Subject: Current transformer for 600 A busbars

We build low-voltage switchboards. We need a busbar current transformer that turns up to 600 A in one bar into 5 A for an energy meter. We would take 50,000 a year. It is fitted while the bars are dead and unbolted.

It must pass flat bar 50 x 10 mm, bar 40 x 10 mm either way up, or a 40 mm cable. Our bars sit 100 mm apart, so please stay within 95 mm across the bar, 60 mm along it and 140 mm high, terminals included. Mass at most 0.7 kg.

Metering is to IEC 61869-2: class 0.5 at 10 VA and 50 Hz, security factor at most 5, and 720 A continuously. Highest voltage is 720 V, tested at 3 kV for one minute, with at least 12 mm of surface path from the bar to anything live. Ambient is -25 to +50 °C.

Each of the two terminals takes two copper wires of up to 6 mm², so that we can short and earth the secondary. Wires may arrive from any side. A terminal must stand a 150 N screwdriver push and an 80 N pull on a wire. In service the terminals must be touch-proof (IP20), visible and sealable, and an opened case must show.

It must accept the maker's existing push-in feet and rail adapter. On each side, front and rear, a foot needs a 1.2 mm slot round a 2.4 mm tongue (slot outline 21 x 4.8 mm, centred 24.5 mm out and 4.1 mm up) and a pocket 10 x 3.5 mm (34.5 mm out, 10 mm up). The adapter needs a base channel 18 x 7 mm.

The maker is a small-transformer works. Its winding machines turn the work on three rollers, and its toolroom will not let 1.2 mm mould steel stand out more than about 10 mm.

---

**What 600 A to 5 A asks of the coil**

The bar is a single primary turn, so the secondary needs 600 / 5 = 120 turns. At 10 VA the meter circuit takes 10 / 5 = 2 V. The winding's own resistance adds to that, so the core must support about 2.65 V. Continuous duty at 720 A means 6 A in the wire.

**A closed ring**

A split core could be fitted round a bolted bar, but its joints spoil the accuracy. Two gaps of only 0.02 mm at 0.68 T would take about 15 A of magnetising current, or 2.5% of 600 A. Class 0.5 rules that out. The bars are unbolted at fitting anyway, so the core is closed.

A rectangular core would follow the window more closely, but three rollers can only turn round work. The core is therefore a ring.

The window is a 51 x 32 mm opening crossed with a 41 x 41 mm one, which leaves 1 mm over each bar and over the cable. Its farthest corner is 30.1 mm from the centre. With a plastic wall, tape and two layers of wire outside that, the steel needs a 70 mm bore.

**A thin, wide hoop of steel**

The core is grain-oriented steel, 3.4 mm thick and 43 mm wide, which gives 146 mm². Flux density is 2.65 / (4.44 x 50 x 120 x 146e-6) = 0.68 T. The steel saturates near 2 T, about three times higher, so the security factor stays below 5.

The same area as a square section would be 12.1 mm thick. The finished coil would then be 70 + 24.2 + 3.8 = 98 mm across, over the 95 mm limit before any case is added. The wide strip uses length along the bar, where there is room.

I estimate that the core takes 0.5 to 0.65% of the current at full burden, which alone could miss class 0.5. Twice the steel would bring this down, but the core already weighs about 258 g, and another 258 g would break the 0.7 kg limit. Instead, two of the four parallel wires should end one turn early. The mean then becomes 119.5 turns, which adds 0.42% to the output. The model still has 120 turns of all four, so this must go into the winding data.

**Four wires in hand**

Four 0.71 mm wires give 1.58 mm² of copper: 3.2 A/mm² at 5 A and 3.8 at 6 A. One 1.42 mm wire would carry the same current, but it is four times as stiff as the four thin ones together and would bow more off the flat sides of the core. It would also allow only whole-turn correction, in steps of 0.83%.

The 480 wires, about 0.78 mm over the enamel, need 374 mm side by side. The taped bore is 218 mm round, so they lie in two layers. About 11.9 m of the bundle has 0.13 ohm.

Glass cloth tape, 0.25 mm in all, keeps the wire off the steel. Moulded caps 1 mm thick would make the coil 3 mm larger across and add two mouldings. Polyester tape covers the turns. The coil ends up 66.2 mm in the bore, 80.6 mm outside and 46.8 mm long.

**Two shells that meet at mid-depth**

The case is 85 x 104 x 54 mm, in flame-retardant polycarbonate. One deep tray with a lid looks simpler, but 0.6° of draft over its full depth would thicken the window tunnel by 0.5 mm a side. The coil clears the tunnel's corners by only 0.5 mm. With two shells each tunnel is half as long, and 0.3 mm is left at the coil's ends. The seam also traps the terminals and nuts without side slides.

Walls are 2.2 mm. Beside the coil they are hollowed to 1.6 mm at the seam and 1.4 mm at the floor. Across the width, 80.6 + 2 x 0.6 + 2 x 1.6 = 85 mm.

**Keeping 720 V out of the seam**

A plain joint in the tunnel would leave only a wall's thickness between bar and coil. The rear shell therefore carries a collar that slides 12 mm over the front tunnel. At the corners, the worst place, the surface path is 1 + 12 + 1 = 14 mm. The front tunnel wall is 1.5 mm, 1.2 mm behind the window's shallow grooves and 1.0 mm at its corners.

**Terminals on top**

Terminals on the front face would add about 21 mm along the bar: 54 + 21 = 75 mm against a limit of 60. They go on top, 16 mm either side of the middle, with the cover screw between them.

Each terminal is a 0.8 mm brass plate over a captive square nut. An M4 screw with a captive clamp presses the wire onto it. At 1.2 N m the force is about 1.2 / (0.2 x 0.004) = 1500 N, and it passes only through metal. Five turns open the clamp 0.5 + 3.5 - 0.2 = 3.8 mm, enough for a 2.8 mm wire, with the nut still fully engaged. One wire lies on each side of the screw, between barriers 11 mm apart.

A 150 N push reaches the nut's two ledges, about 20 mm² in all, at roughly 7 MPa.

**A cover that opens where the wire comes**

The clear polycarbonate cover has ten scored knockouts: three in each long wall and two in each end. A nipped-out arch is 9.5 mm wide and 11 mm high. The waisted screw stays in the cover behind a 2.7 mm lip. A lug and the drilled screw head take the sealing wire. The rating label bridges the case seam, so opening the case disturbs it.

**Making 50,000 a year**

- The shells are injection moulded and drawn along the window, with every socket open to a face or to the seam. The terminals' seat leans 3°, because mould steel shuts on steel there.
- The foot slots stop at 10 mm, the toolroom's limit. The tongues widen by 0.2 mm a side at their tips to pinch the foot.
- The cover needs a short slide on each wall and a pin for the lug's eye.
- The core is strip wound on a mandrel, welded, annealed and varnished.
- Terminals come from a progressive die; foam pads and labels from steel-rule dies.
- Bought parts are four 2.9 x 13 tapping screws, two M4 x 10 screws with captive washer and clamp, two square M4 nuts, an M3 spacer nut and a captive M3 x 20 sealing screw.

**Order of assembly**

1. Tape, wind, varnish and tape the core. Sleeve the leads and solder them to the terminals.
2. Stick two pads into each shell and put the three nuts into the rear shell.
3. Lay in the coil and terminals, close the front shell and drive four screws.
4. Fit the terminal screws, test, then fit the label, cover and cover screw.

**Check against the brief**

- Bars and cable: met, 1 mm to spare.
- Size: met, 85.1 x 54 x 125 mm over the label and sealing lug, against 95 x 60 x 140 mm.
- Mass: met, 620 g.
- Class 0.5 at 10 VA: to be tested. I expect -0.23 to +0.22% at rated current with the two wires shortened, and as much as -0.65% without.
- Security factor: about 3 by calculation; to be tested.
- 720 A continuous at 50 °C: to be tested. About 4 x 1.44 = 5.8 W then leaves 0.04 m² of case, a rise near 14 K. The bar's own heat comes on top and must still be worked out.
- Cold, -25 °C: to be tested. The case closes on the coil by about 0.2 mm, out of at least 0.7 mm of play.
- Surface path: met, 14 mm against 12 mm. The 3 kV test is still to be done.
- Two 6 mm² wires per terminal: met from the front and rear. From the ends they must turn a right angle about 5 mm inside the cover, which is to be tested; if they can't, the cover must be longer.
- Push and pull: to be tested.
- IP20: to be tested. The largest opening, a 9.5 x 11 mm arch, stops the 12.5 mm ball, but the test finger's tapered tip can enter it. If the tip reaches a terminal from the ends, the cover must be longer.
- Visible and sealable: met. Opening the case lifts or tears the label; whether a careful peel still shows is to be tested. If the plain polyester comes off whole, the label needs a film that breaks up.
- Feet and adapter: the sizes match; the pinch on the feet is to be tested.

Some weak spots remain. The coil is a close fit, so each one must be gauged before casing. Easing a terminal screw frees both of its wires, and a secondary opened under load gives a dangerous voltage. This is still open: the buyer must say whether a shorting block can go in the meter's leads, or each terminal needs a second screw. Nothing seals against water. Replacing the transformer means unbolting a dead bar.

design.py (build123d, millimetres) builds the pieces and their assembly, and ends with product, the parts list, where each made piece names the folder of its shop programs. Its other words: bodies: what moves as one, the first standing still; joins: how the copies of a body hold; joints: a tree, each at 0 in the pose drawn; after: joints that move first; holds_by: the pair that keeps a setting, or hand, or load; stops: copies that meet at the end of a range; couples: gears, screws, belts and cables; order: each copy with the way it comes from, and how far; show: about six seconds of the product at work; stands: false if it is held, hung or bolted down; mounted: what a wall, door or bench holds; comes_out: pulls right out; along: threaded on before the wire is fixed; part_of: the larger machine; in_place: wound, tied or threaded where it sits; yearly: how many are made in a year; spec: the ratings, loads, sizes and flows of such a product; tools: tool points with their payload.

FILE: design.py
"""Low-voltage busbar current transformer, 600/5 A, 10 VA, class 0.5."""
from math import radians, tan

from build123d import *


# Case: two shells that meet at y = 0; sizes hold at that seam
WIDTH, HEIGHT, DEPTH = 85, 104, 54
CORNER, EDGE = 5, 0.6
WALL = 2.2
DRAFT, INNER_DRAFT, SHUT_OFF = 1, 0.6, 3
PLAY = 0.1  # a side, round terminals and nuts in the deck
WINDOW_Z = 54
WINDOWS = [(51, 32), (41, 41)]  # CT window, 1 over flat bars 50 x 10 and 40 x 10
GROOVE_W, GROOVE_DEEP = 12, 0.3
CHANNEL_W, CHANNEL_H = 18, 7
SLOT_X, SLOT_W, SLOT_H = 24.5, 21, 4.8
SLOT_Z, SLOT_GAP = 4.1, 1.2  # foot slot, with a 1.2 mm wall under it
NIB_L, NIB_H = 2.5, 0.2  # a tongue widens at its tip, to pinch a foot
POCKET_X, POCKET_Z, POCKET_W, POCKET_H = 34.5, 10, 10, 3.5
SLOT_DEEP, POCKET_DEEP, SOCKET_WALL = 10, 14, 1.5
LAP_H, LAP_T, LAP_PLAY, LAP_BREAK = 1.5, 1, 0.15, 18
FRONT_TUNNEL, REAR_TUNNEL = (1.5, 2.7), (3.1, 4.8)  # wall round the window, and its corners' radius inside the coil
COLLAR_L = 12  # the tunnels' overlap: 14 from bar to coil
RIB_X, RIB_T, RIB_TOP, RIB_H = 10, 1.5, 14.5, 12  # cradle under the coil
SCREW_X, SCREW_ZS = WIDTH / 2 - CORNER, (17, HEIGHT - CORNER)
WELL_D = 6.8
POST_D, WELL_FLOOR, BOSS_L = 10, 3, 11
CLEAR_D, PILOT_D = 3.4, 2.45
DECK_W, DECK_D, DECK_H = 49.5, 39, 1  # raised deck that locates the cover
SEAT_W, SEAT_H = 46, 0.2  # ridge along the seam, under the terminals
NUT_BOSS_D, NUT_BOSS_H = 10, 1.5
BARRIER_GAP, BARRIER_T, BARRIER_L, BARRIER_H = 11, 3, 12, 3.5  # low walls on both sides of a terminal
COVER_NUT_AF, COVER_NUT_H = 5.5, 5  # hexagon spacer nut M3
NUT_AF, NUT_H = 7, 3.2  # DIN 557 square nut M4
TROUGH_T, LEDGE_DROP = 1.4, 2.8
LABEL_W, LABEL_H, LABEL_T, LABEL_R = 26, 61, 0.1, 0.5

# Coil: 120 turns of four wires in hand, 3.2 A/mm2, 0.13 ohm; 0.7 T at 10 VA, so it saturates under 5 x rated current
CORE_BORE, CORE_T, CORE_W, CORE_EDGE = 70, 3.4, 43, 0.3  # the ring's bore, build, strip width and broken edges
PRIMARY_A, SECONDARY_A = 600, 5
WIRE_D, STRANDS = 0.71, 4
WINDING_T, COIL_PLAY = 1.55, 0.6  # two layers, and room in the case for the wire's bow
CORE_WRAP_T, OUTER_WRAP_T = 0.25, 0.1  # glass cloth tape under the turns and polyester tape over them, each half lapped
LEAD_D, LEAD_X, LEAD_R, LEAD_FALL, LOOP_X, LEAD_END = 2, 2, 2, 12, 28, 21
LEAD_GAP = 9  # between two laps of the outer tape
SLEEVE_D, SLEEVE_L, SLEEVE_START = 3, 21, -4
PAD_L, PAD_W, PAD_T, PAD_R, PAD_OUT = 40, 10, 2, 0.5, 34  # self-adhesive foam, squeezed by a third

# Terminals
PITCH = 16  # S1 and S2 lie this far from the middle, where no terminal is fitted
TERMINAL_T, PLATE_L, PLATE_W, BLANK_R = 0.8, 10.6, 11, 0.6
THREAD_D, THREAD_PITCH, THREAD_CLEAR, TERMINAL_SCREW_L = 4, 0.7, 4.5, 10  # ISO metric M4
HEAD_D, HEAD_H = 7, 2.6  # JIS B 1188 pan head M4
NECK_D, NECK_L, WASHER_BORE = 3.3, 1.7, 3.6  # the thread is rolled after both washers are on, and keeps them
WASHER_D, WASHER_T = 7, 0.5  # spring washer, pressed flat
CLAMP_W, CLAMP_T, CLAMP_LIP = 10.5, 1, 0.5  # square washer with turned-down sides
STRAP_W, ANCHOR_H, TAIL_H, EYE_D, EYE_DROP = 5, 3, 10.5, 2.3, 8
OPEN_TURNS = 5  # open a clamp 3.8, for 6 mm2 wire, with the nut's whole thread still engaged

# Cover
COVER_W, COVER_D, COVER_H = 55, 45, 17
COVER_R, COVER_TOP_R, COVER_DRAFT = 3, 2, 3
COVER_RIM, COVER_ROOF, COVER_INNER_R = 2.5, 2, 1
ARCH_W, ARCH_H, ARCH_R, ARCH_FLARE = 9.5, 11, 4, 2
KNOCKOUT_IN, SCORE_W, SCORE_DEEP = 1.3, 0.7, 0.8  # leave a 1.2 panel in a 0.45 web, to nip out with pliers
PILLAR_D = 7
KEEPER_D, KEEPER_H = 2.7, 1  # lip through which the screw is turned once, and which then keeps it
LUG_X, LUG_Y, PIP_H = 1.5, 13, 1
LUG_W, LUG_T, LUG_H, LUG_R = 3.4, 3.5, 4, 1.5
SEAL_HOLE, SEAL_Z = 1.2, 1.2  # for the sealing wire
SEAL_HEAD_D, SEAL_HEAD_H, SEAL_D, SEAL_L, SEAL_PITCH = 6, 3.2, 3, 20, 0.5  # sealing screw M3 x 20
WAIST_D, WAIST_L = 2.3, 14

HALF = DEPTH / 2
SLOPE = tan(radians(INNER_DRAFT))
FLARE = (HALF - WALL) * SLOPE  # what the inner draft adds at a shell's floor
SEAM, FACE, FLOOR = Plane.XZ, Plane.XZ.offset(HALF), Plane.XZ.offset(HALF - WALL)
SCREWS = [(x, z) for z in SCREW_ZS for x in (-SCREW_X, SCREW_X)]
DECK_Z = HEIGHT + DECK_H
BARRIER_X = (BARRIER_GAP + BARRIER_T) / 2
PLATE_Z = DECK_Z + TERMINAL_T
WASHER_Z = PLATE_Z + CLAMP_LIP + CLAMP_T
OVER_TURNS = CORE_WRAP_T + WINDING_T  # from the steel to the outside of the turns
COIL_R = CORE_BORE / 2 + CORE_T + OVER_TURNS + OUTER_WRAP_T
LEAD_RUN = Rot(Z=-LEAD_FALL) * Pos(0, COIL_R + LEAD_D)  # a lead's straight run, on a tangent over the coil
RIM_DROP = COVER_D / 2 * tan(radians(DRAFT))
RIM = Plane.XY.offset(-RIM_DROP)
LUG_EYE = Location((-LUG_X, -LUG_Y, COVER_H + LUG_H - LUG_W / 2), (90, 0, 0))
ON, UNDER = (Align.CENTER, Align.MIN), (Align.CENTER, Align.MAX)
UP, DOWN = (Align.CENTER, *ON), (Align.CENTER, *UNDER)


def case_outline(inset=0):
    with BuildSketch() as outline:
        with Locations((0, HEIGHT / 2)):
            RectangleRounded(WIDTH - 2 * inset, HEIGHT - 2 * inset, CORNER - inset)
        Rectangle(CHANNEL_W + 2 * inset, CHANNEL_H + inset, align=ON, mode=Mode.SUBTRACT)
    return outline.sketch


def tunnel_outline(wall, radius, grow=0):
    with BuildSketch() as outline:
        with Locations((0, WINDOW_Z)):
            for w, h in WINDOWS:
                RectangleRounded(w + 2 * (wall + grow), h + 2 * (wall + grow), radius + grow)
    return outline.sketch


def strap(play=0):
    """A terminal's section, bent down on both sides through the deck."""
    with BuildSketch() as section:
        with Locations((0, -TAIL_H)):
            for grow, mode in (TERMINAL_T + play, Mode.ADD), (-play, Mode.SUBTRACT):
                RectangleRounded(PLATE_L + 2 * (TERMINAL_T + grow), 2 * (TAIL_H + grow), TERMINAL_T + grow, mode=mode)
            Rectangle(2 * PLATE_L, 2 * TAIL_H, align=ON, mode=Mode.INTERSECT)
    return section.sketch


def shell_outside(well_floor):
    """A shell's outer form, before it is hollowed."""
    with BuildPart() as form:
        with BuildSketch(SEAM):
            add(case_outline())
        extrude(amount=HALF, taper=DRAFT)
        rim = form.faces().sort_by(Axis.Y)[0].edges()
        fillet([e for e in rim if abs(e.center().X) > CHANNEL_W or e.center().Z > WINDOW_Z], EDGE)
        # Terminal deck and the boss for the cover nut
        with BuildSketch(SEAM):
            with Locations((0, DECK_Z - SEAT_H)):
                Rectangle(DECK_W, DECK_H + WALL, align=UNDER)
        extrude(amount=DECK_D / 2, taper=DRAFT)
        with Locations((0, 0, HEIGHT)):
            Cylinder(NUT_BOSS_D / 2, DECK_H + NUT_BOSS_H, align=UP)
        split(bisect_by=SEAM)
        # The terminals' seat leans more than the deck: the mould shuts on it round the notches
        with BuildSketch(SEAM):
            with Locations((0, DECK_Z)):
                Rectangle(SEAT_W, DECK_H + WALL, align=UNDER)
        extrude(amount=BARRIER_L, taper=SHUT_OFF)
        # Barriers keep the wire under its clamp, and the clamp from turning
        with BuildSketch(SEAM):
            with Locations((-PITCH, HEIGHT), (PITCH, HEIGHT)), Locations((-BARRIER_X, 0), (BARRIER_X, 0)):
                RectangleRounded(BARRIER_T, DECK_H + BARRIER_H, EDGE, align=ON)
        extrude(amount=BARRIER_L / 2, taper=DRAFT)
        # Stepped window, with a shallow groove along each wall
        with BuildSketch(FACE):
            with Locations((0, WINDOW_Z)):
                for w, h in WINDOWS:
                    Rectangle(w, h)
                Rectangle(WINDOWS[0][0] + 2 * GROOVE_DEEP, GROOVE_W)
                Rectangle(GROOVE_W, WINDOWS[1][1] + 2 * GROOVE_DEEP)
            offset(amount=HALF * SLOPE, kind=Kind.INTERSECTION)
        extrude(amount=-HALF, taper=INNER_DRAFT, mode=Mode.SUBTRACT)
        # Screw wells
        with BuildSketch(FACE):
            with Locations(SCREWS):
                Circle(WELL_D / 2)
        extrude(amount=well_floor - HALF, taper=DRAFT, mode=Mode.SUBTRACT)
        # Foot slots round their tongues, and the pockets above
        with BuildSketch(FACE):
            with Locations((SLOT_X, SLOT_Z)):
                Rectangle(SLOT_W, SLOT_H)
            with Locations((SLOT_X + SLOT_GAP, SLOT_Z)):
                tongue = Rectangle(SLOT_W, SLOT_H - 2 * SLOT_GAP, mode=Mode.SUBTRACT)
            with Locations(tongue.vertices().group_by(Axis.X)[0]):
                Polygon((0, NIB_H), (0, -NIB_H), (NIB_L, 0), align=None, mode=Mode.SUBTRACT)
            mirror(about=Plane.YZ)
        extrude(amount=-SLOT_DEEP, taper=INNER_DRAFT, mode=Mode.SUBTRACT)
        with BuildSketch(FACE):
            with Locations((-POCKET_X, POCKET_Z), (POCKET_X, POCKET_Z)):
                Rectangle(POCKET_W, POCKET_H)
        extrude(amount=-POCKET_DEEP, taper=INNER_DRAFT, mode=Mode.SUBTRACT)
    return form.part


def shell_room(tunnel):
    """The hollow of a shell, round its tunnel, screw posts, foot sockets, ribs and troughs."""
    with BuildPart() as room:
        with BuildSketch(SEAM):
            add(case_outline(WALL))
        extrude(amount=HALF - WALL, taper=INNER_DRAFT)
        # The side walls are hollowed to the coil
        with BuildSketch(SEAM):
            with Locations((0, WINDOW_Z)):
                Circle(COIL_R + COIL_PLAY)
        extrude(amount=HALF - WALL, taper=INNER_DRAFT)
        with BuildSketch(SEAM):
            with Locations((0, DECK_Z - WALL)):
                Rectangle(DECK_W - 2 * DECK_H, DECK_H + WALL, align=UNDER)
        extrude(amount=DECK_D / 2 - WALL, taper=DRAFT)
        with BuildSketch(FLOOR):
            add(tunnel_outline(*tunnel, FLARE))
        extrude(amount=WALL - HALF, taper=INNER_DRAFT, mode=Mode.SUBTRACT)
        fillet(room.faces().sort_by(Axis.Y)[0].edges(), EDGE)
        with BuildSketch(FLOOR):
            with Locations(SCREWS):
                Circle(POST_D / 2)
        extrude(amount=WALL - HALF, taper=DRAFT, mode=Mode.SUBTRACT)
        for x, z, w, h, deep in (SLOT_X, SLOT_Z, SLOT_W, SLOT_H, SLOT_DEEP), (POCKET_X, POCKET_Z, POCKET_W, POCKET_H, POCKET_DEEP):
            with BuildSketch(FLOOR):
                with Locations((-x, z), (x, z)):
                    Rectangle(w + 2 * SOCKET_WALL, h + 2 * SOCKET_WALL)
            extrude(amount=-deep, taper=INNER_DRAFT, mode=Mode.SUBTRACT)
        with BuildSketch(FLOOR):
            with Locations((-RIB_X, 0), (RIB_X, 0)):
                Rectangle(RIB_T, RIB_TOP, align=ON)
        extrude(amount=-RIB_H, taper=INNER_DRAFT, mode=Mode.SUBTRACT)
        # Three troughs carry the nuts and stiffen the deck against the screwdriver
        with BuildSketch(FLOOR):
            for x, deep in (-PITCH, LEDGE_DROP), (0, COVER_NUT_H), (PITCH, LEDGE_DROP):
                with Locations((x, DECK_Z - 2 * PLAY)):
                    Rectangle(NUT_AF + 4 * PLAY + 2 * TROUGH_T, COVER_NUT_H + TROUGH_T, align=UNDER)
                    Rectangle(THREAD_D, COVER_NUT_H, align=UNDER, mode=Mode.SUBTRACT)
                    Rectangle(NUT_AF + 4 * PLAY, deep, align=UNDER, mode=Mode.SUBTRACT)
            offset(amount=FLARE, kind=Kind.INTERSECTION)
        extrude(amount=WALL - HALF, taper=INNER_DRAFT, mode=Mode.SUBTRACT)
    return room.part


def shell(well_floor, screw_hole, tunnel):
    with BuildPart() as half:
        add(shell_outside(well_floor))
        add(shell_room(tunnel), mode=Mode.SUBTRACT)
        with BuildSketch(SEAM):
            with Locations(SCREWS):
                Circle(screw_hole / 2)
        extrude(amount=well_floor, taper=INNER_DRAFT, mode=Mode.SUBTRACT)
        # Notches in the deck trap the nuts and the terminals' legs
        with BuildSketch(Plane.XY.offset(DECK_Z)):
            RegularPolygon(COVER_NUT_AF / 2 + PLAY, 6, major_radius=False, rotation=30)
        extrude(amount=-COVER_NUT_H - PLAY, mode=Mode.SUBTRACT)
        with BuildSketch(SEAM.offset((STRAP_W + PLAY) / 2)):
            with Locations((-PITCH, DECK_Z), (PITCH, DECK_Z)):
                add(strap(PLAY))
        extrude(amount=-BARRIER_L, mode=Mode.SUBTRACT)
        with Locations((0, 0, DECK_Z)):
            Cylinder(CLEAR_D / 2, NUT_BOSS_H, align=UP, mode=Mode.SUBTRACT)
            with Locations((-PITCH, 0), (PITCH, 0)):
                Box(NUT_AF + 2 * PLAY, NUT_AF + 2 * PLAY, NUT_H, align=DOWN, mode=Mode.SUBTRACT)
                Cylinder(THREAD_CLEAR / 2, TERMINAL_SCREW_L, align=DOWN, mode=Mode.SUBTRACT)
    return half.part


def lap(play):
    """The inner half of the rim, broken at the posts, at the deck and beside the coil."""
    with BuildSketch() as band:
        add(case_outline(WALL - LAP_T - play))
        add(case_outline(WALL + play), mode=Mode.SUBTRACT)
        with Locations(SCREWS):
            Rectangle(POST_D - 2 * play, POST_D - 2 * play, mode=Mode.SUBTRACT)
        with Locations((0, HEIGHT)):
            Rectangle(DECK_W + WALL - 2 * play, 4 * WALL, mode=Mode.SUBTRACT)
        with Locations((0, WINDOW_Z)):
            Rectangle(WIDTH, LAP_BREAK - 2 * play, mode=Mode.SUBTRACT)
    return band.sketch


def make_front_shell():
    with BuildPart() as front:
        add(shell(WELL_FLOOR, CLEAR_D, FRONT_TUNNEL))
        with BuildSketch(SEAM):
            add(lap(LAP_PLAY))
        extrude(amount=LAP_H + LAP_PLAY, mode=Mode.SUBTRACT)
    return front.part


def make_rear_shell():
    with BuildPart() as rear:
        add(shell(BOSS_L, PILOT_D, REAR_TUNNEL))
        with BuildSketch(SEAM):
            add(lap(0))
        extrude(amount=-LAP_H)
        # The collar slides over the front shell's tunnel and shields the coil from the seam
        with BuildSketch(SEAM):
            add(tunnel_outline(*REAR_TUNNEL))
        extrude(amount=-COLLAR_L, taper=INNER_DRAFT)
        with BuildSketch(SEAM.offset(-COLLAR_L)):
            add(tunnel_outline(*FRONT_TUNNEL, LAP_PLAY + COLLAR_L * SLOPE))
        extrude(amount=COLLAR_L, taper=INNER_DRAFT, mode=Mode.SUBTRACT)
    return rear.part


def ring(build):
    """The core with so much wound on it."""
    with BuildPart() as form:
        with BuildSketch(Plane.XZ):
            with Locations(((CORE_BORE + CORE_T) / 2, 0)):
                RectangleRounded(CORE_T + 2 * build, CORE_W + 2 * build, CORE_EDGE + build)
        revolve(axis=Axis.Z)
    return form.part


def make_core():
    return ring(0)


def make_core_wrap():
    """Tape wound through the ring keeps the wire off the steel."""
    with BuildPart() as wrap:
        add(ring(CORE_WRAP_T))
        add(ring(0), mode=Mode.SUBTRACT)
        # Seam at the tape's end, drawn only where no turn lies over it
        with Locations((0, CORE_BORE / 2 + CORE_T)):
            Box(CORE_WRAP_T, WINDING_T, LEAD_D, mode=Mode.SUBTRACT)
    return wrap.part


def make_winding():
    eye, run = DECK_Z - EYE_DROP - WINDOW_Z, LEAD_RUN.position
    corners = [(x, run.Y - (x - run.X) * tan(radians(LEAD_FALL))) for x in (LEAD_X, LOOP_X)]
    with BuildPart() as winding:
        # Start and finish run out under the terminals and come back to them in a slack loop
        with BuildLine() as lead:
            FilletPolyline((LEAD_X, COIL_R - WINDING_T), *corners, (LOOP_X, eye), (LEAD_END, eye), radius=LEAD_R)
        with BuildSketch(Plane.YZ.offset(LEAD_END)):
            with Locations((eye, 0)):
                Circle(LEAD_D / 2)  # the twisted wires
        sweep(path=lead.line)
        mirror(about=Plane.YZ)
        add(ring(OVER_TURNS))  # enamelled wire from lead to lead, drawn as the room that its turns fill
        add(ring(CORE_WRAP_T), mode=Mode.SUBTRACT)
        # Gap between the first turn and the last, drawn only at the leads
        with Locations((0, COIL_R)):
            Box(LEAD_D / 2, 2 * OVER_TURNS, LEAD_D, mode=Mode.SUBTRACT)
    return winding.part


def make_outer_wrap():
    """Tape wound through the ring covers the turns in the bore, on both ends and outside."""
    with BuildPart() as wrap:
        add(ring(OVER_TURNS + OUTER_WRAP_T))
        add(ring(OVER_TURNS), mode=Mode.SUBTRACT)
        with Locations((0, COIL_R)):
            Box(LEAD_GAP, WINDING_T, SLEEVE_D, mode=Mode.SUBTRACT)
    return wrap.part


def make_lead_sleeve():
    with BuildPart() as sleeve:
        with BuildSketch(Plane.YZ):
            Circle(SLEEVE_D / 2)
            Circle(LEAD_D / 2, mode=Mode.SUBTRACT)
        extrude(amount=SLEEVE_L)
    return sleeve.part


def make_pad():
    with BuildPart() as pad:
        with BuildSketch():
            RectangleRounded(PAD_L, PAD_W, PAD_R)
        extrude(amount=PAD_T)
    return pad.part


def make_terminal():
    with BuildPart() as terminal:
        # Contact plate, clamped between the nut and the wire
        with BuildSketch():
            RectangleRounded(PLATE_L, PLATE_W, BLANK_R)
        extrude(amount=TERMINAL_T)
        # Solder tail and a short anchor, both held down by the barriers
        with BuildSketch(Plane.XZ):
            add(strap())
            with Locations((0, -ANCHOR_H)):
                Rectangle(PLATE_L, TAIL_H, align=Align.MAX, mode=Mode.SUBTRACT)
        extrude(amount=STRAP_W / 2, both=True)
        with Locations(Location((0, 0, -EYE_DROP), (0, 90, 0))):
            Hole(EYE_D / 2)
        Hole(THREAD_CLEAR / 2)
    return terminal.part


def make_wire_clamp():
    with BuildPart() as clamp:
        with BuildSketch():
            RectangleRounded(CLAMP_W, CLAMP_W, BLANK_R)
        extrude(amount=CLAMP_LIP + CLAMP_T)
        Box(CLAMP_W - 2 * CLAMP_LIP, CLAMP_W, CLAMP_LIP, align=UP, mode=Mode.SUBTRACT)
        Hole(WASHER_BORE / 2)
    return clamp.part


def cover_outside():
    """The cover's outer form, before it is hollowed."""
    with BuildPart() as form:
        with BuildSketch(RIM):
            RectangleRounded(COVER_W, COVER_D, COVER_R)
        extrude(amount=RIM_DROP + COVER_H, taper=COVER_DRAFT)
        fillet(form.edges().group_by(Axis.Z)[-1], COVER_TOP_R)
        # Lug for the sealing wire in front of the screw, and a low pip behind it
        with BuildSketch(Plane.XY.offset(COVER_H)):
            with Locations((-LUG_X, -LUG_Y)):
                Rectangle(LUG_W, LUG_T)
        extrude(amount=LUG_H, taper=DRAFT)
        fillet(form.edges().filter_by(Axis.Y).group_by(Axis.Z)[-1], LUG_R)
        with Locations((LUG_X, LUG_Y, COVER_H)):
            Cone(LUG_W / 2, LUG_W / 4, PIP_H, align=UP)
    return form.part


def arch():
    with BuildSketch() as outline:
        Trapezoid(ARCH_W, ARCH_H, 90 - DRAFT, align=ON)
        fillet(outline.vertices().group_by(Axis.Y)[-1], ARCH_R)
        Rectangle(ARCH_W + 3 * ARCH_FLARE, ARCH_FLARE, align=UNDER)
        fillet(outline.vertices().group_by(Axis.Y)[1].sort_by(Axis.X)[1:3], ARCH_FLARE)
    return outline.sketch


def score():
    with BuildSketch() as band:
        add(arch())
        offset(amount=-SCORE_W, mode=Mode.SUBTRACT)
    return band.sketch


def knockouts(turn):
    """What is sunk into one wall: three wire arches in a long wall, two in an end, each scored all round."""
    across, count = (COVER_W, 2) if turn % 180 else (COVER_D, 3)
    panel = SEAM.offset(across / 2 - KNOCKOUT_IN)
    with BuildPart() as sunk:
        for outline, amount in (arch(), COVER_RIM), (score(), -SCORE_DEEP):
            with BuildSketch(panel):
                with Locations((0, -RIM_DROP)), GridLocations(PITCH, 0, count, 1):
                    add(outline)
            extrude(amount=amount)
    return Rot(Z=turn) * sunk.part


def make_cover():
    with BuildPart() as cover:
        add(cover_outside())
        add([knockouts(turn) for turn in (0, 90, 180, 270)], mode=Mode.SUBTRACT)
        with BuildSketch(RIM):
            RectangleRounded(COVER_W - 2 * COVER_RIM, COVER_D - 2 * COVER_RIM, COVER_INNER_R)
        extrude(amount=RIM_DROP + COVER_H - COVER_ROOF, taper=INNER_DRAFT, mode=Mode.SUBTRACT)
        fillet(cover.edges(Select.LAST).group_by(Axis.Z)[-1], COVER_INNER_R / 2)
        # The rim follows the draft of the case's top
        with BuildSketch(Plane.YZ):
            Polygon((0, 0), (-COVER_D, -2 * RIM_DROP), (COVER_D, -2 * RIM_DROP), align=None)
        extrude(amount=COVER_W, both=True, mode=Mode.SUBTRACT)
        # Pillar that guides the screw and stands on the nut's boss
        with BuildSketch(Plane.XY.offset(COVER_H)):
            Circle(PILLAR_D / 2)
        extrude(amount=DECK_H + NUT_BOSS_H - COVER_H, taper=DRAFT)
        with BuildSketch():
            Circle(CLEAR_D / 2 + COVER_H * SLOPE)
        extrude(amount=COVER_H - KEEPER_H, taper=INNER_DRAFT, mode=Mode.SUBTRACT)
        Hole(KEEPER_D / 2)
        with Locations(LUG_EYE):
            Hole(SEAL_HOLE / 2)
    return cover.part


def make_label():
    with BuildPart() as label:
        with BuildSketch():
            RectangleRounded(LABEL_H, LABEL_W, LABEL_R)
        extrude(amount=LABEL_T)
    return label.part


def pan_screw(d, length, head_d, head_h, neck_d=0, neck_l=0):
    with BuildPart() as screw:
        Cylinder(head_d / 2, head_h, align=UP)
        fillet(screw.edges().sort_by(Axis.Z)[-1], head_h / 2)
        with Locations((0, 0, -neck_l)):
            Cylinder(d / 2, length - neck_l, align=DOWN)
        if neck_l:
            Cylinder(neck_d / 2, neck_l, align=DOWN)
        with BuildSketch(Plane.XY.offset(head_h)):
            Rectangle(d, d / 4)
            Rectangle(d / 4, d)
        extrude(amount=-head_h / 2, mode=Mode.SUBTRACT)
    return screw.part


def make_case_screw():
    return pan_screw(2.9, 13, 5.5, 2.4)


def make_terminal_screw():
    return pan_screw(THREAD_D, TERMINAL_SCREW_L, HEAD_D, HEAD_H, NECK_D, NECK_L)


def make_cover_screw():
    with BuildPart() as screw:
        add(pan_screw(SEAL_D, SEAL_L, SEAL_HEAD_D, SEAL_HEAD_H, WAIST_D, WAIST_L))
        with Locations(Location((0, 0, SEAL_Z), (0, 90, 0))):
            Hole(SEAL_HOLE / 2)
    return screw.part


def nut(d, across_flats, height, sides):
    with BuildPart() as body:
        with BuildSketch():
            RegularPolygon(across_flats / 2, sides, major_radius=False, rotation=180 / sides)
            Circle(d / 2, mode=Mode.SUBTRACT)
        extrude(amount=height)
    return body.part


def make_cover_nut():
    return nut(SEAL_D, COVER_NUT_AF, COVER_NUT_H, 6)


def make_terminal_nut():
    return nut(THREAD_D, NUT_AF, NUT_H, 4)


def make_spring_washer():
    with BuildPart() as washer:
        Cylinder(WASHER_D / 2, WASHER_T, align=UP)
        Hole(WASHER_BORE / 2)
    return washer.part


if __name__ == "__main__":
    coil, sides = Location((0, 0, WINDOW_Z), (90, 0, 0)), [Rot(Z=180), Rot(Z=0)]
    pad, sleeve, terminal, clamp = make_pad(), make_lead_sleeve(), make_terminal(), make_wire_clamp()
    case_screw, terminal_screw = make_case_screw(), make_terminal_screw()
    square_nut, washer = make_terminal_nut(), make_spring_washer()
    pad_zs = [WINDOW_Z - PAD_OUT, WINDOW_Z + PAD_OUT]
    assembly = Compound(children=[
        Location((0, 0, 0)) * make_front_shell(),  # Front shell-1
        Location((0, 0, 0), (0, 0, 180)) * make_rear_shell(),  # Rear shell-1
        *[Location((x, -WELL_FLOOR, z), (90, 0, 0)) * case_screw for x, z in SCREWS],  # Case screw
        coil * make_core(),  # Core-1
        coil * make_core_wrap(),  # Core wrap-1
        coil * make_winding(),  # Winding-1
        coil * make_outer_wrap(),  # Outer wrap-1
        *[side * coil * LEAD_RUN * Location((SLEEVE_START, 0, 0)) * sleeve for side in sides],  # Lead sleeve
        *[side * Location((0, WALL - HALF, z), (-90, 0, 0)) * pad for side in sides for z in pad_zs],  # Pad
        *[side * Location((PITCH, 0, DECK_Z)) * terminal for side in sides],  # Terminal
        *[Location((x, 0, PLATE_Z)) * clamp for x in (-PITCH, PITCH)],  # Wire clamp
        *[Location((x, 0, WASHER_Z)) * washer for x in (-PITCH, PITCH)],  # Spring washer
        *[Location((x, 0, WASHER_Z + WASHER_T)) * terminal_screw for x in (-PITCH, PITCH)],  # Terminal screw
        *[Location((x, 0, DECK_Z - NUT_H)) * square_nut for x in (-PITCH, PITCH)],  # Terminal nut
        Location((0, 0, DECK_Z - COVER_NUT_H)) * make_cover_nut(),  # Cover nut-1
        Location((0, 0, HEIGHT)) * make_cover(),  # Cover-1
        Location((0, 0, HEIGHT + COVER_H)) * make_cover_screw(),  # Cover screw-1
        Location((WIDTH / 2, 0, WINDOW_Z), (0, 90, 0)) * make_label(),  # Label-1
    ])

OPEN = 360 * OPEN_TURNS
LIFT = WAIST_L - KEEPER_H  # until the cover screw's thread meets the lip that keeps it
UNSCREWED = 360 * LIFT / SEAL_PITCH
SCREW_OUT = 360 * TERMINAL_SCREW_L / THREAD_PITCH
UNCOVERED = {"cover screw": UNSCREWED, "cover": LIFT}
SEMS = "SEMS terminal screw M4x10 with captive spring washer and square clamping washer"
POLES = [(1, -PITCH), (2, PITCH)]
product = {
    "name": "Low-voltage busbar current transformer 600/5 A",
    "yearly": 50000,
    "pieces": {
        "Front shell": {"folder": "front_shell", "material": "PC V0", "finish": "#6a9dcb plastic"},
        "Rear shell": {"folder": "rear_shell", "material": "PC V0", "finish": "#6a9dcb plastic"},
        "Core": {"folder": "core", "material": "grain-oriented electrical steel", "finish": "steel"},
        "Core wrap": {"folder": "core_wrap", "material": "insulation winding", "finish": "white plastic"},
        "Winding": {"folder": "winding", "material": "copper winding", "finish": "copper"},
        "Outer wrap": {"folder": "outer_wrap", "material": "insulation winding", "finish": "yellow plastic"},
        "Lead sleeve": {"folder": "lead_sleeve", "material": "silicone", "finish": "white plastic"},
        "Pad": {"folder": "pad", "material": "foam", "finish": "black foam"},
        "Terminal": {"folder": "terminal", "material": "brass C260", "finish": "brass"},
        "Cover": {"folder": "cover", "material": "PC V0", "finish": "clear"},
        "Label": {"folder": "label", "material": "polyester film", "finish": "white plastic"},
        "Case screw": {"bought": "TAPPING 2.9x13"},
        "Terminal screw": {"bought": SEMS, "material": "steel", "finish": "brass", "grams": 1.5,
                           "threads": [{"male": True, "d": THREAD_D, "pitch": THREAD_PITCH, "from": [0, 0, -NECK_L], "to": [0, 0, -TERMINAL_SCREW_L]}]},
        "Spring washer": {"bought": SEMS, "material": "spring steel", "finish": "brass", "grams": 0.1},
        "Wire clamp": {"bought": SEMS, "material": "steel", "finish": "brass", "grams": 0.8},
        "Terminal nut": {"bought": "square nut DIN 557 M4", "material": "steel", "finish": "zinc steel", "grams": 0.9,
                         "threads": [{"male": False, "d": THREAD_D, "pitch": THREAD_PITCH, "from": [0, 0, NUT_H], "to": [0, 0, 0]}]},
        "Cover nut": {"bought": "hexagon spacer nut M3 x 5, 5.5 across flats", "material": "steel", "finish": "zinc steel", "grams": 0.8,
                      "threads": [{"male": False, "d": SEAL_D, "pitch": SEAL_PITCH, "from": [0, 0, COVER_NUT_H], "to": [0, 0, 0]}]},
        "Cover screw": {"bought": "captive cross-drilled pan head sealing screw M3x20", "material": "steel", "finish": "nickel", "grams": 1.3,
                        "threads": [{"male": True, "d": SEAL_D, "pitch": SEAL_PITCH, "from": [0, 0, -WAIST_L], "to": [0, 0, -SEAL_L]}]},
    },
    "bodies": {
        "case": ["Rear shell-1", "Front shell-1"], "cover": ["Cover-1"], "cover screw": ["Cover screw-1"],
        **{f"screw S{n}": [f"Terminal screw-{n}", f"Spring washer-{n}"] for n, x in POLES},  # the washer is loose on the shank
        **{f"clamp S{n}": [f"Wire clamp-{n}"] for n, x in POLES},
    },
    "joints": [
        {"name": "cover screw", "type": "screw", "on": "case", "moves": "cover screw", "at": [0, 0, DECK_Z], "axis": [0, 0, 1],
         "pitch": SEAL_PITCH, "range": [0, UNSCREWED], "comes_out": True},
        {"name": "cover", "type": "slide", "on": "case", "moves": "cover", "at": [0, 0, HEIGHT], "axis": [0, 0, 1],
         "range": [0, LIFT], "after": {"cover screw": UNSCREWED}, "comes_out": True, "holds_by": "hand"},
        *[{"name": f"screw S{n}", "type": "screw", "on": "case", "moves": f"screw S{n}", "at": [x, 0, PLATE_Z], "axis": [0, 0, 1],
           "pitch": THREAD_PITCH, "range": [0, SCREW_OUT], "after": UNCOVERED, "comes_out": True} for n, x in POLES],
        *[{"name": f"clamp S{n}", "type": "slide", "on": "case", "moves": f"clamp S{n}", "at": [x, 0, PLATE_Z], "axis": [0, 0, 1],
           "range": [0, TERMINAL_SCREW_L], "comes_out": True} for n, x in POLES],
    ],
    # A clamp is captive on its screw and rises with it
    "couples": [{"follows": f"clamp S{n}", "drive": f"screw S{n}", "ratio": THREAD_PITCH / 360,
                 "between": [f"Wire clamp-{n}", f"Terminal screw-{n}"]} for n, x in POLES],
    "stops": [
        {"joint": "cover screw", "at": 0, "between": ["Cover screw-1", "Cover-1"]},
        {"joint": "cover", "at": 0, "between": ["Cover-1", "Front shell-1"]},
        *[{"joint": f"screw S{n}", "at": 0, "between": [f"Wire clamp-{n}", f"Terminal-{n}"]} for n, x in POLES],
    ],
    "joins": [
        ["Core wrap-1", "Core-1", "glue"], ["Winding-1", "Core wrap-1", "glue"], ["Outer wrap-1", "Winding-1", "glue"],
        ["Winding-1", "Terminal-1", "solder"], ["Winding-1", "Terminal-2", "solder"],
        *[[f"Pad-{n}", "Rear shell-1", "glue"] for n in (1, 2)], *[[f"Pad-{n}", "Front shell-1", "glue"] for n in (3, 4)],
        ["Label-1", "Front shell-1", "glue"], ["Label-1", "Rear shell-1", "glue"],
    ],
    "order": [
        {"group": "coil", "steps": [
            {"put": ["Core-1"]},
            {"put": ["Core wrap-1"], "in_place": "wound"},
            {"put": ["Winding-1"], "in_place": "wound"},
            {"put": ["Outer wrap-1"], "in_place": "wound"},
            *[{"put": [f"Lead sleeve-{n}"], "along": "Winding-1"} for n, x in POLES],
            *[{"put": [f"Terminal-{n}"], "path": [[-x / 4, 0, 0], [0, 0, 20]]} for n, x in POLES],
        ]},
        {"group": "front", "steps": [{"put": ["Front shell-1"]}, {"put": ["Pad-3", "Pad-4"], "from": [0, 1, 0], "travel": 40}]},
        {"put": ["Rear shell-1"]},
        *[{"put": [copy], "from": [0, -1, 0], "travel": 60}
          for copy in ("Pad-1", "Pad-2", "Terminal nut-1", "Terminal nut-2", "Cover nut-1", "@coil", "@front")],
        {"put": [f"Case screw-{n}" for n in (1, 2, 3, 4)], "from": [0, -1, 0], "travel": 40},
        *[{"put": [f"Terminal screw-{n}", f"Spring washer-{n}", f"Wire clamp-{n}"], "from": [0, 0, 1], "travel": 20} for n, x in POLES],
        {"put": ["Label-1"], "from": [1, 0, 0], "travel": 10},
        {"put": ["Cover-1"], "from": [0, 0, 1], "travel": 20},
        {"put": ["Cover screw-1"], "from": [0, 0, 1], "travel": 30},
    ],
    "show": [
        {"move": {"cover screw": UNSCREWED}, "seconds": 1},
        {"move": {"cover": LIFT}, "seconds": 0.7},
        {"move": {"screw S1": OPEN, "screw S2": OPEN}, "seconds": 1.3},
        {"move": {"screw S1": 0, "screw S2": 0}, "seconds": 1.3},
        {"move": {"cover": 0}, "seconds": 0.7},
        {"move": {"cover screw": 0}, "seconds": 1},
    ],
    # A bar clamp or push-in feet hold the shells in the switchboard; these loose accessories are left out
    "stands": False, "mounted": ["Front shell-1", "Rear shell-1"], "part_of": "switchboard",
    "spec": {
        "size": [WIDTH, DEPTH, HEIGHT + COVER_H + LUG_H], "grams": 620,
        "volts": 720, "amps": PRIMARY_A, "hz": 50, "ka": 36, "watts_lost": 4, "cooling": "AN", "ip": 20,  # with the cover on
        "mates": [["Front shell-1", "CT window 50"], ["Front shell-1", "CT window 40"], ["Terminal nut-1", "M4"], ["Terminal nut-2", "M4"]],
        "loads": [{"on": "Terminal-2", "newtons": 150, "way": [0, 0, -1], "at": [PITCH, 0, PLATE_Z]},  # a screwdriver's push
                  {"on": "Terminal-1", "newtons": 80, "way": [0, -1, 0], "at": [-PITCH, 0, PLATE_Z]}],  # pull on a 6 mm2 wire
        "swap": {"pull": [0, -1, 0], "grip": "Front shell-1", "live": False, "tools": True},
    },
}
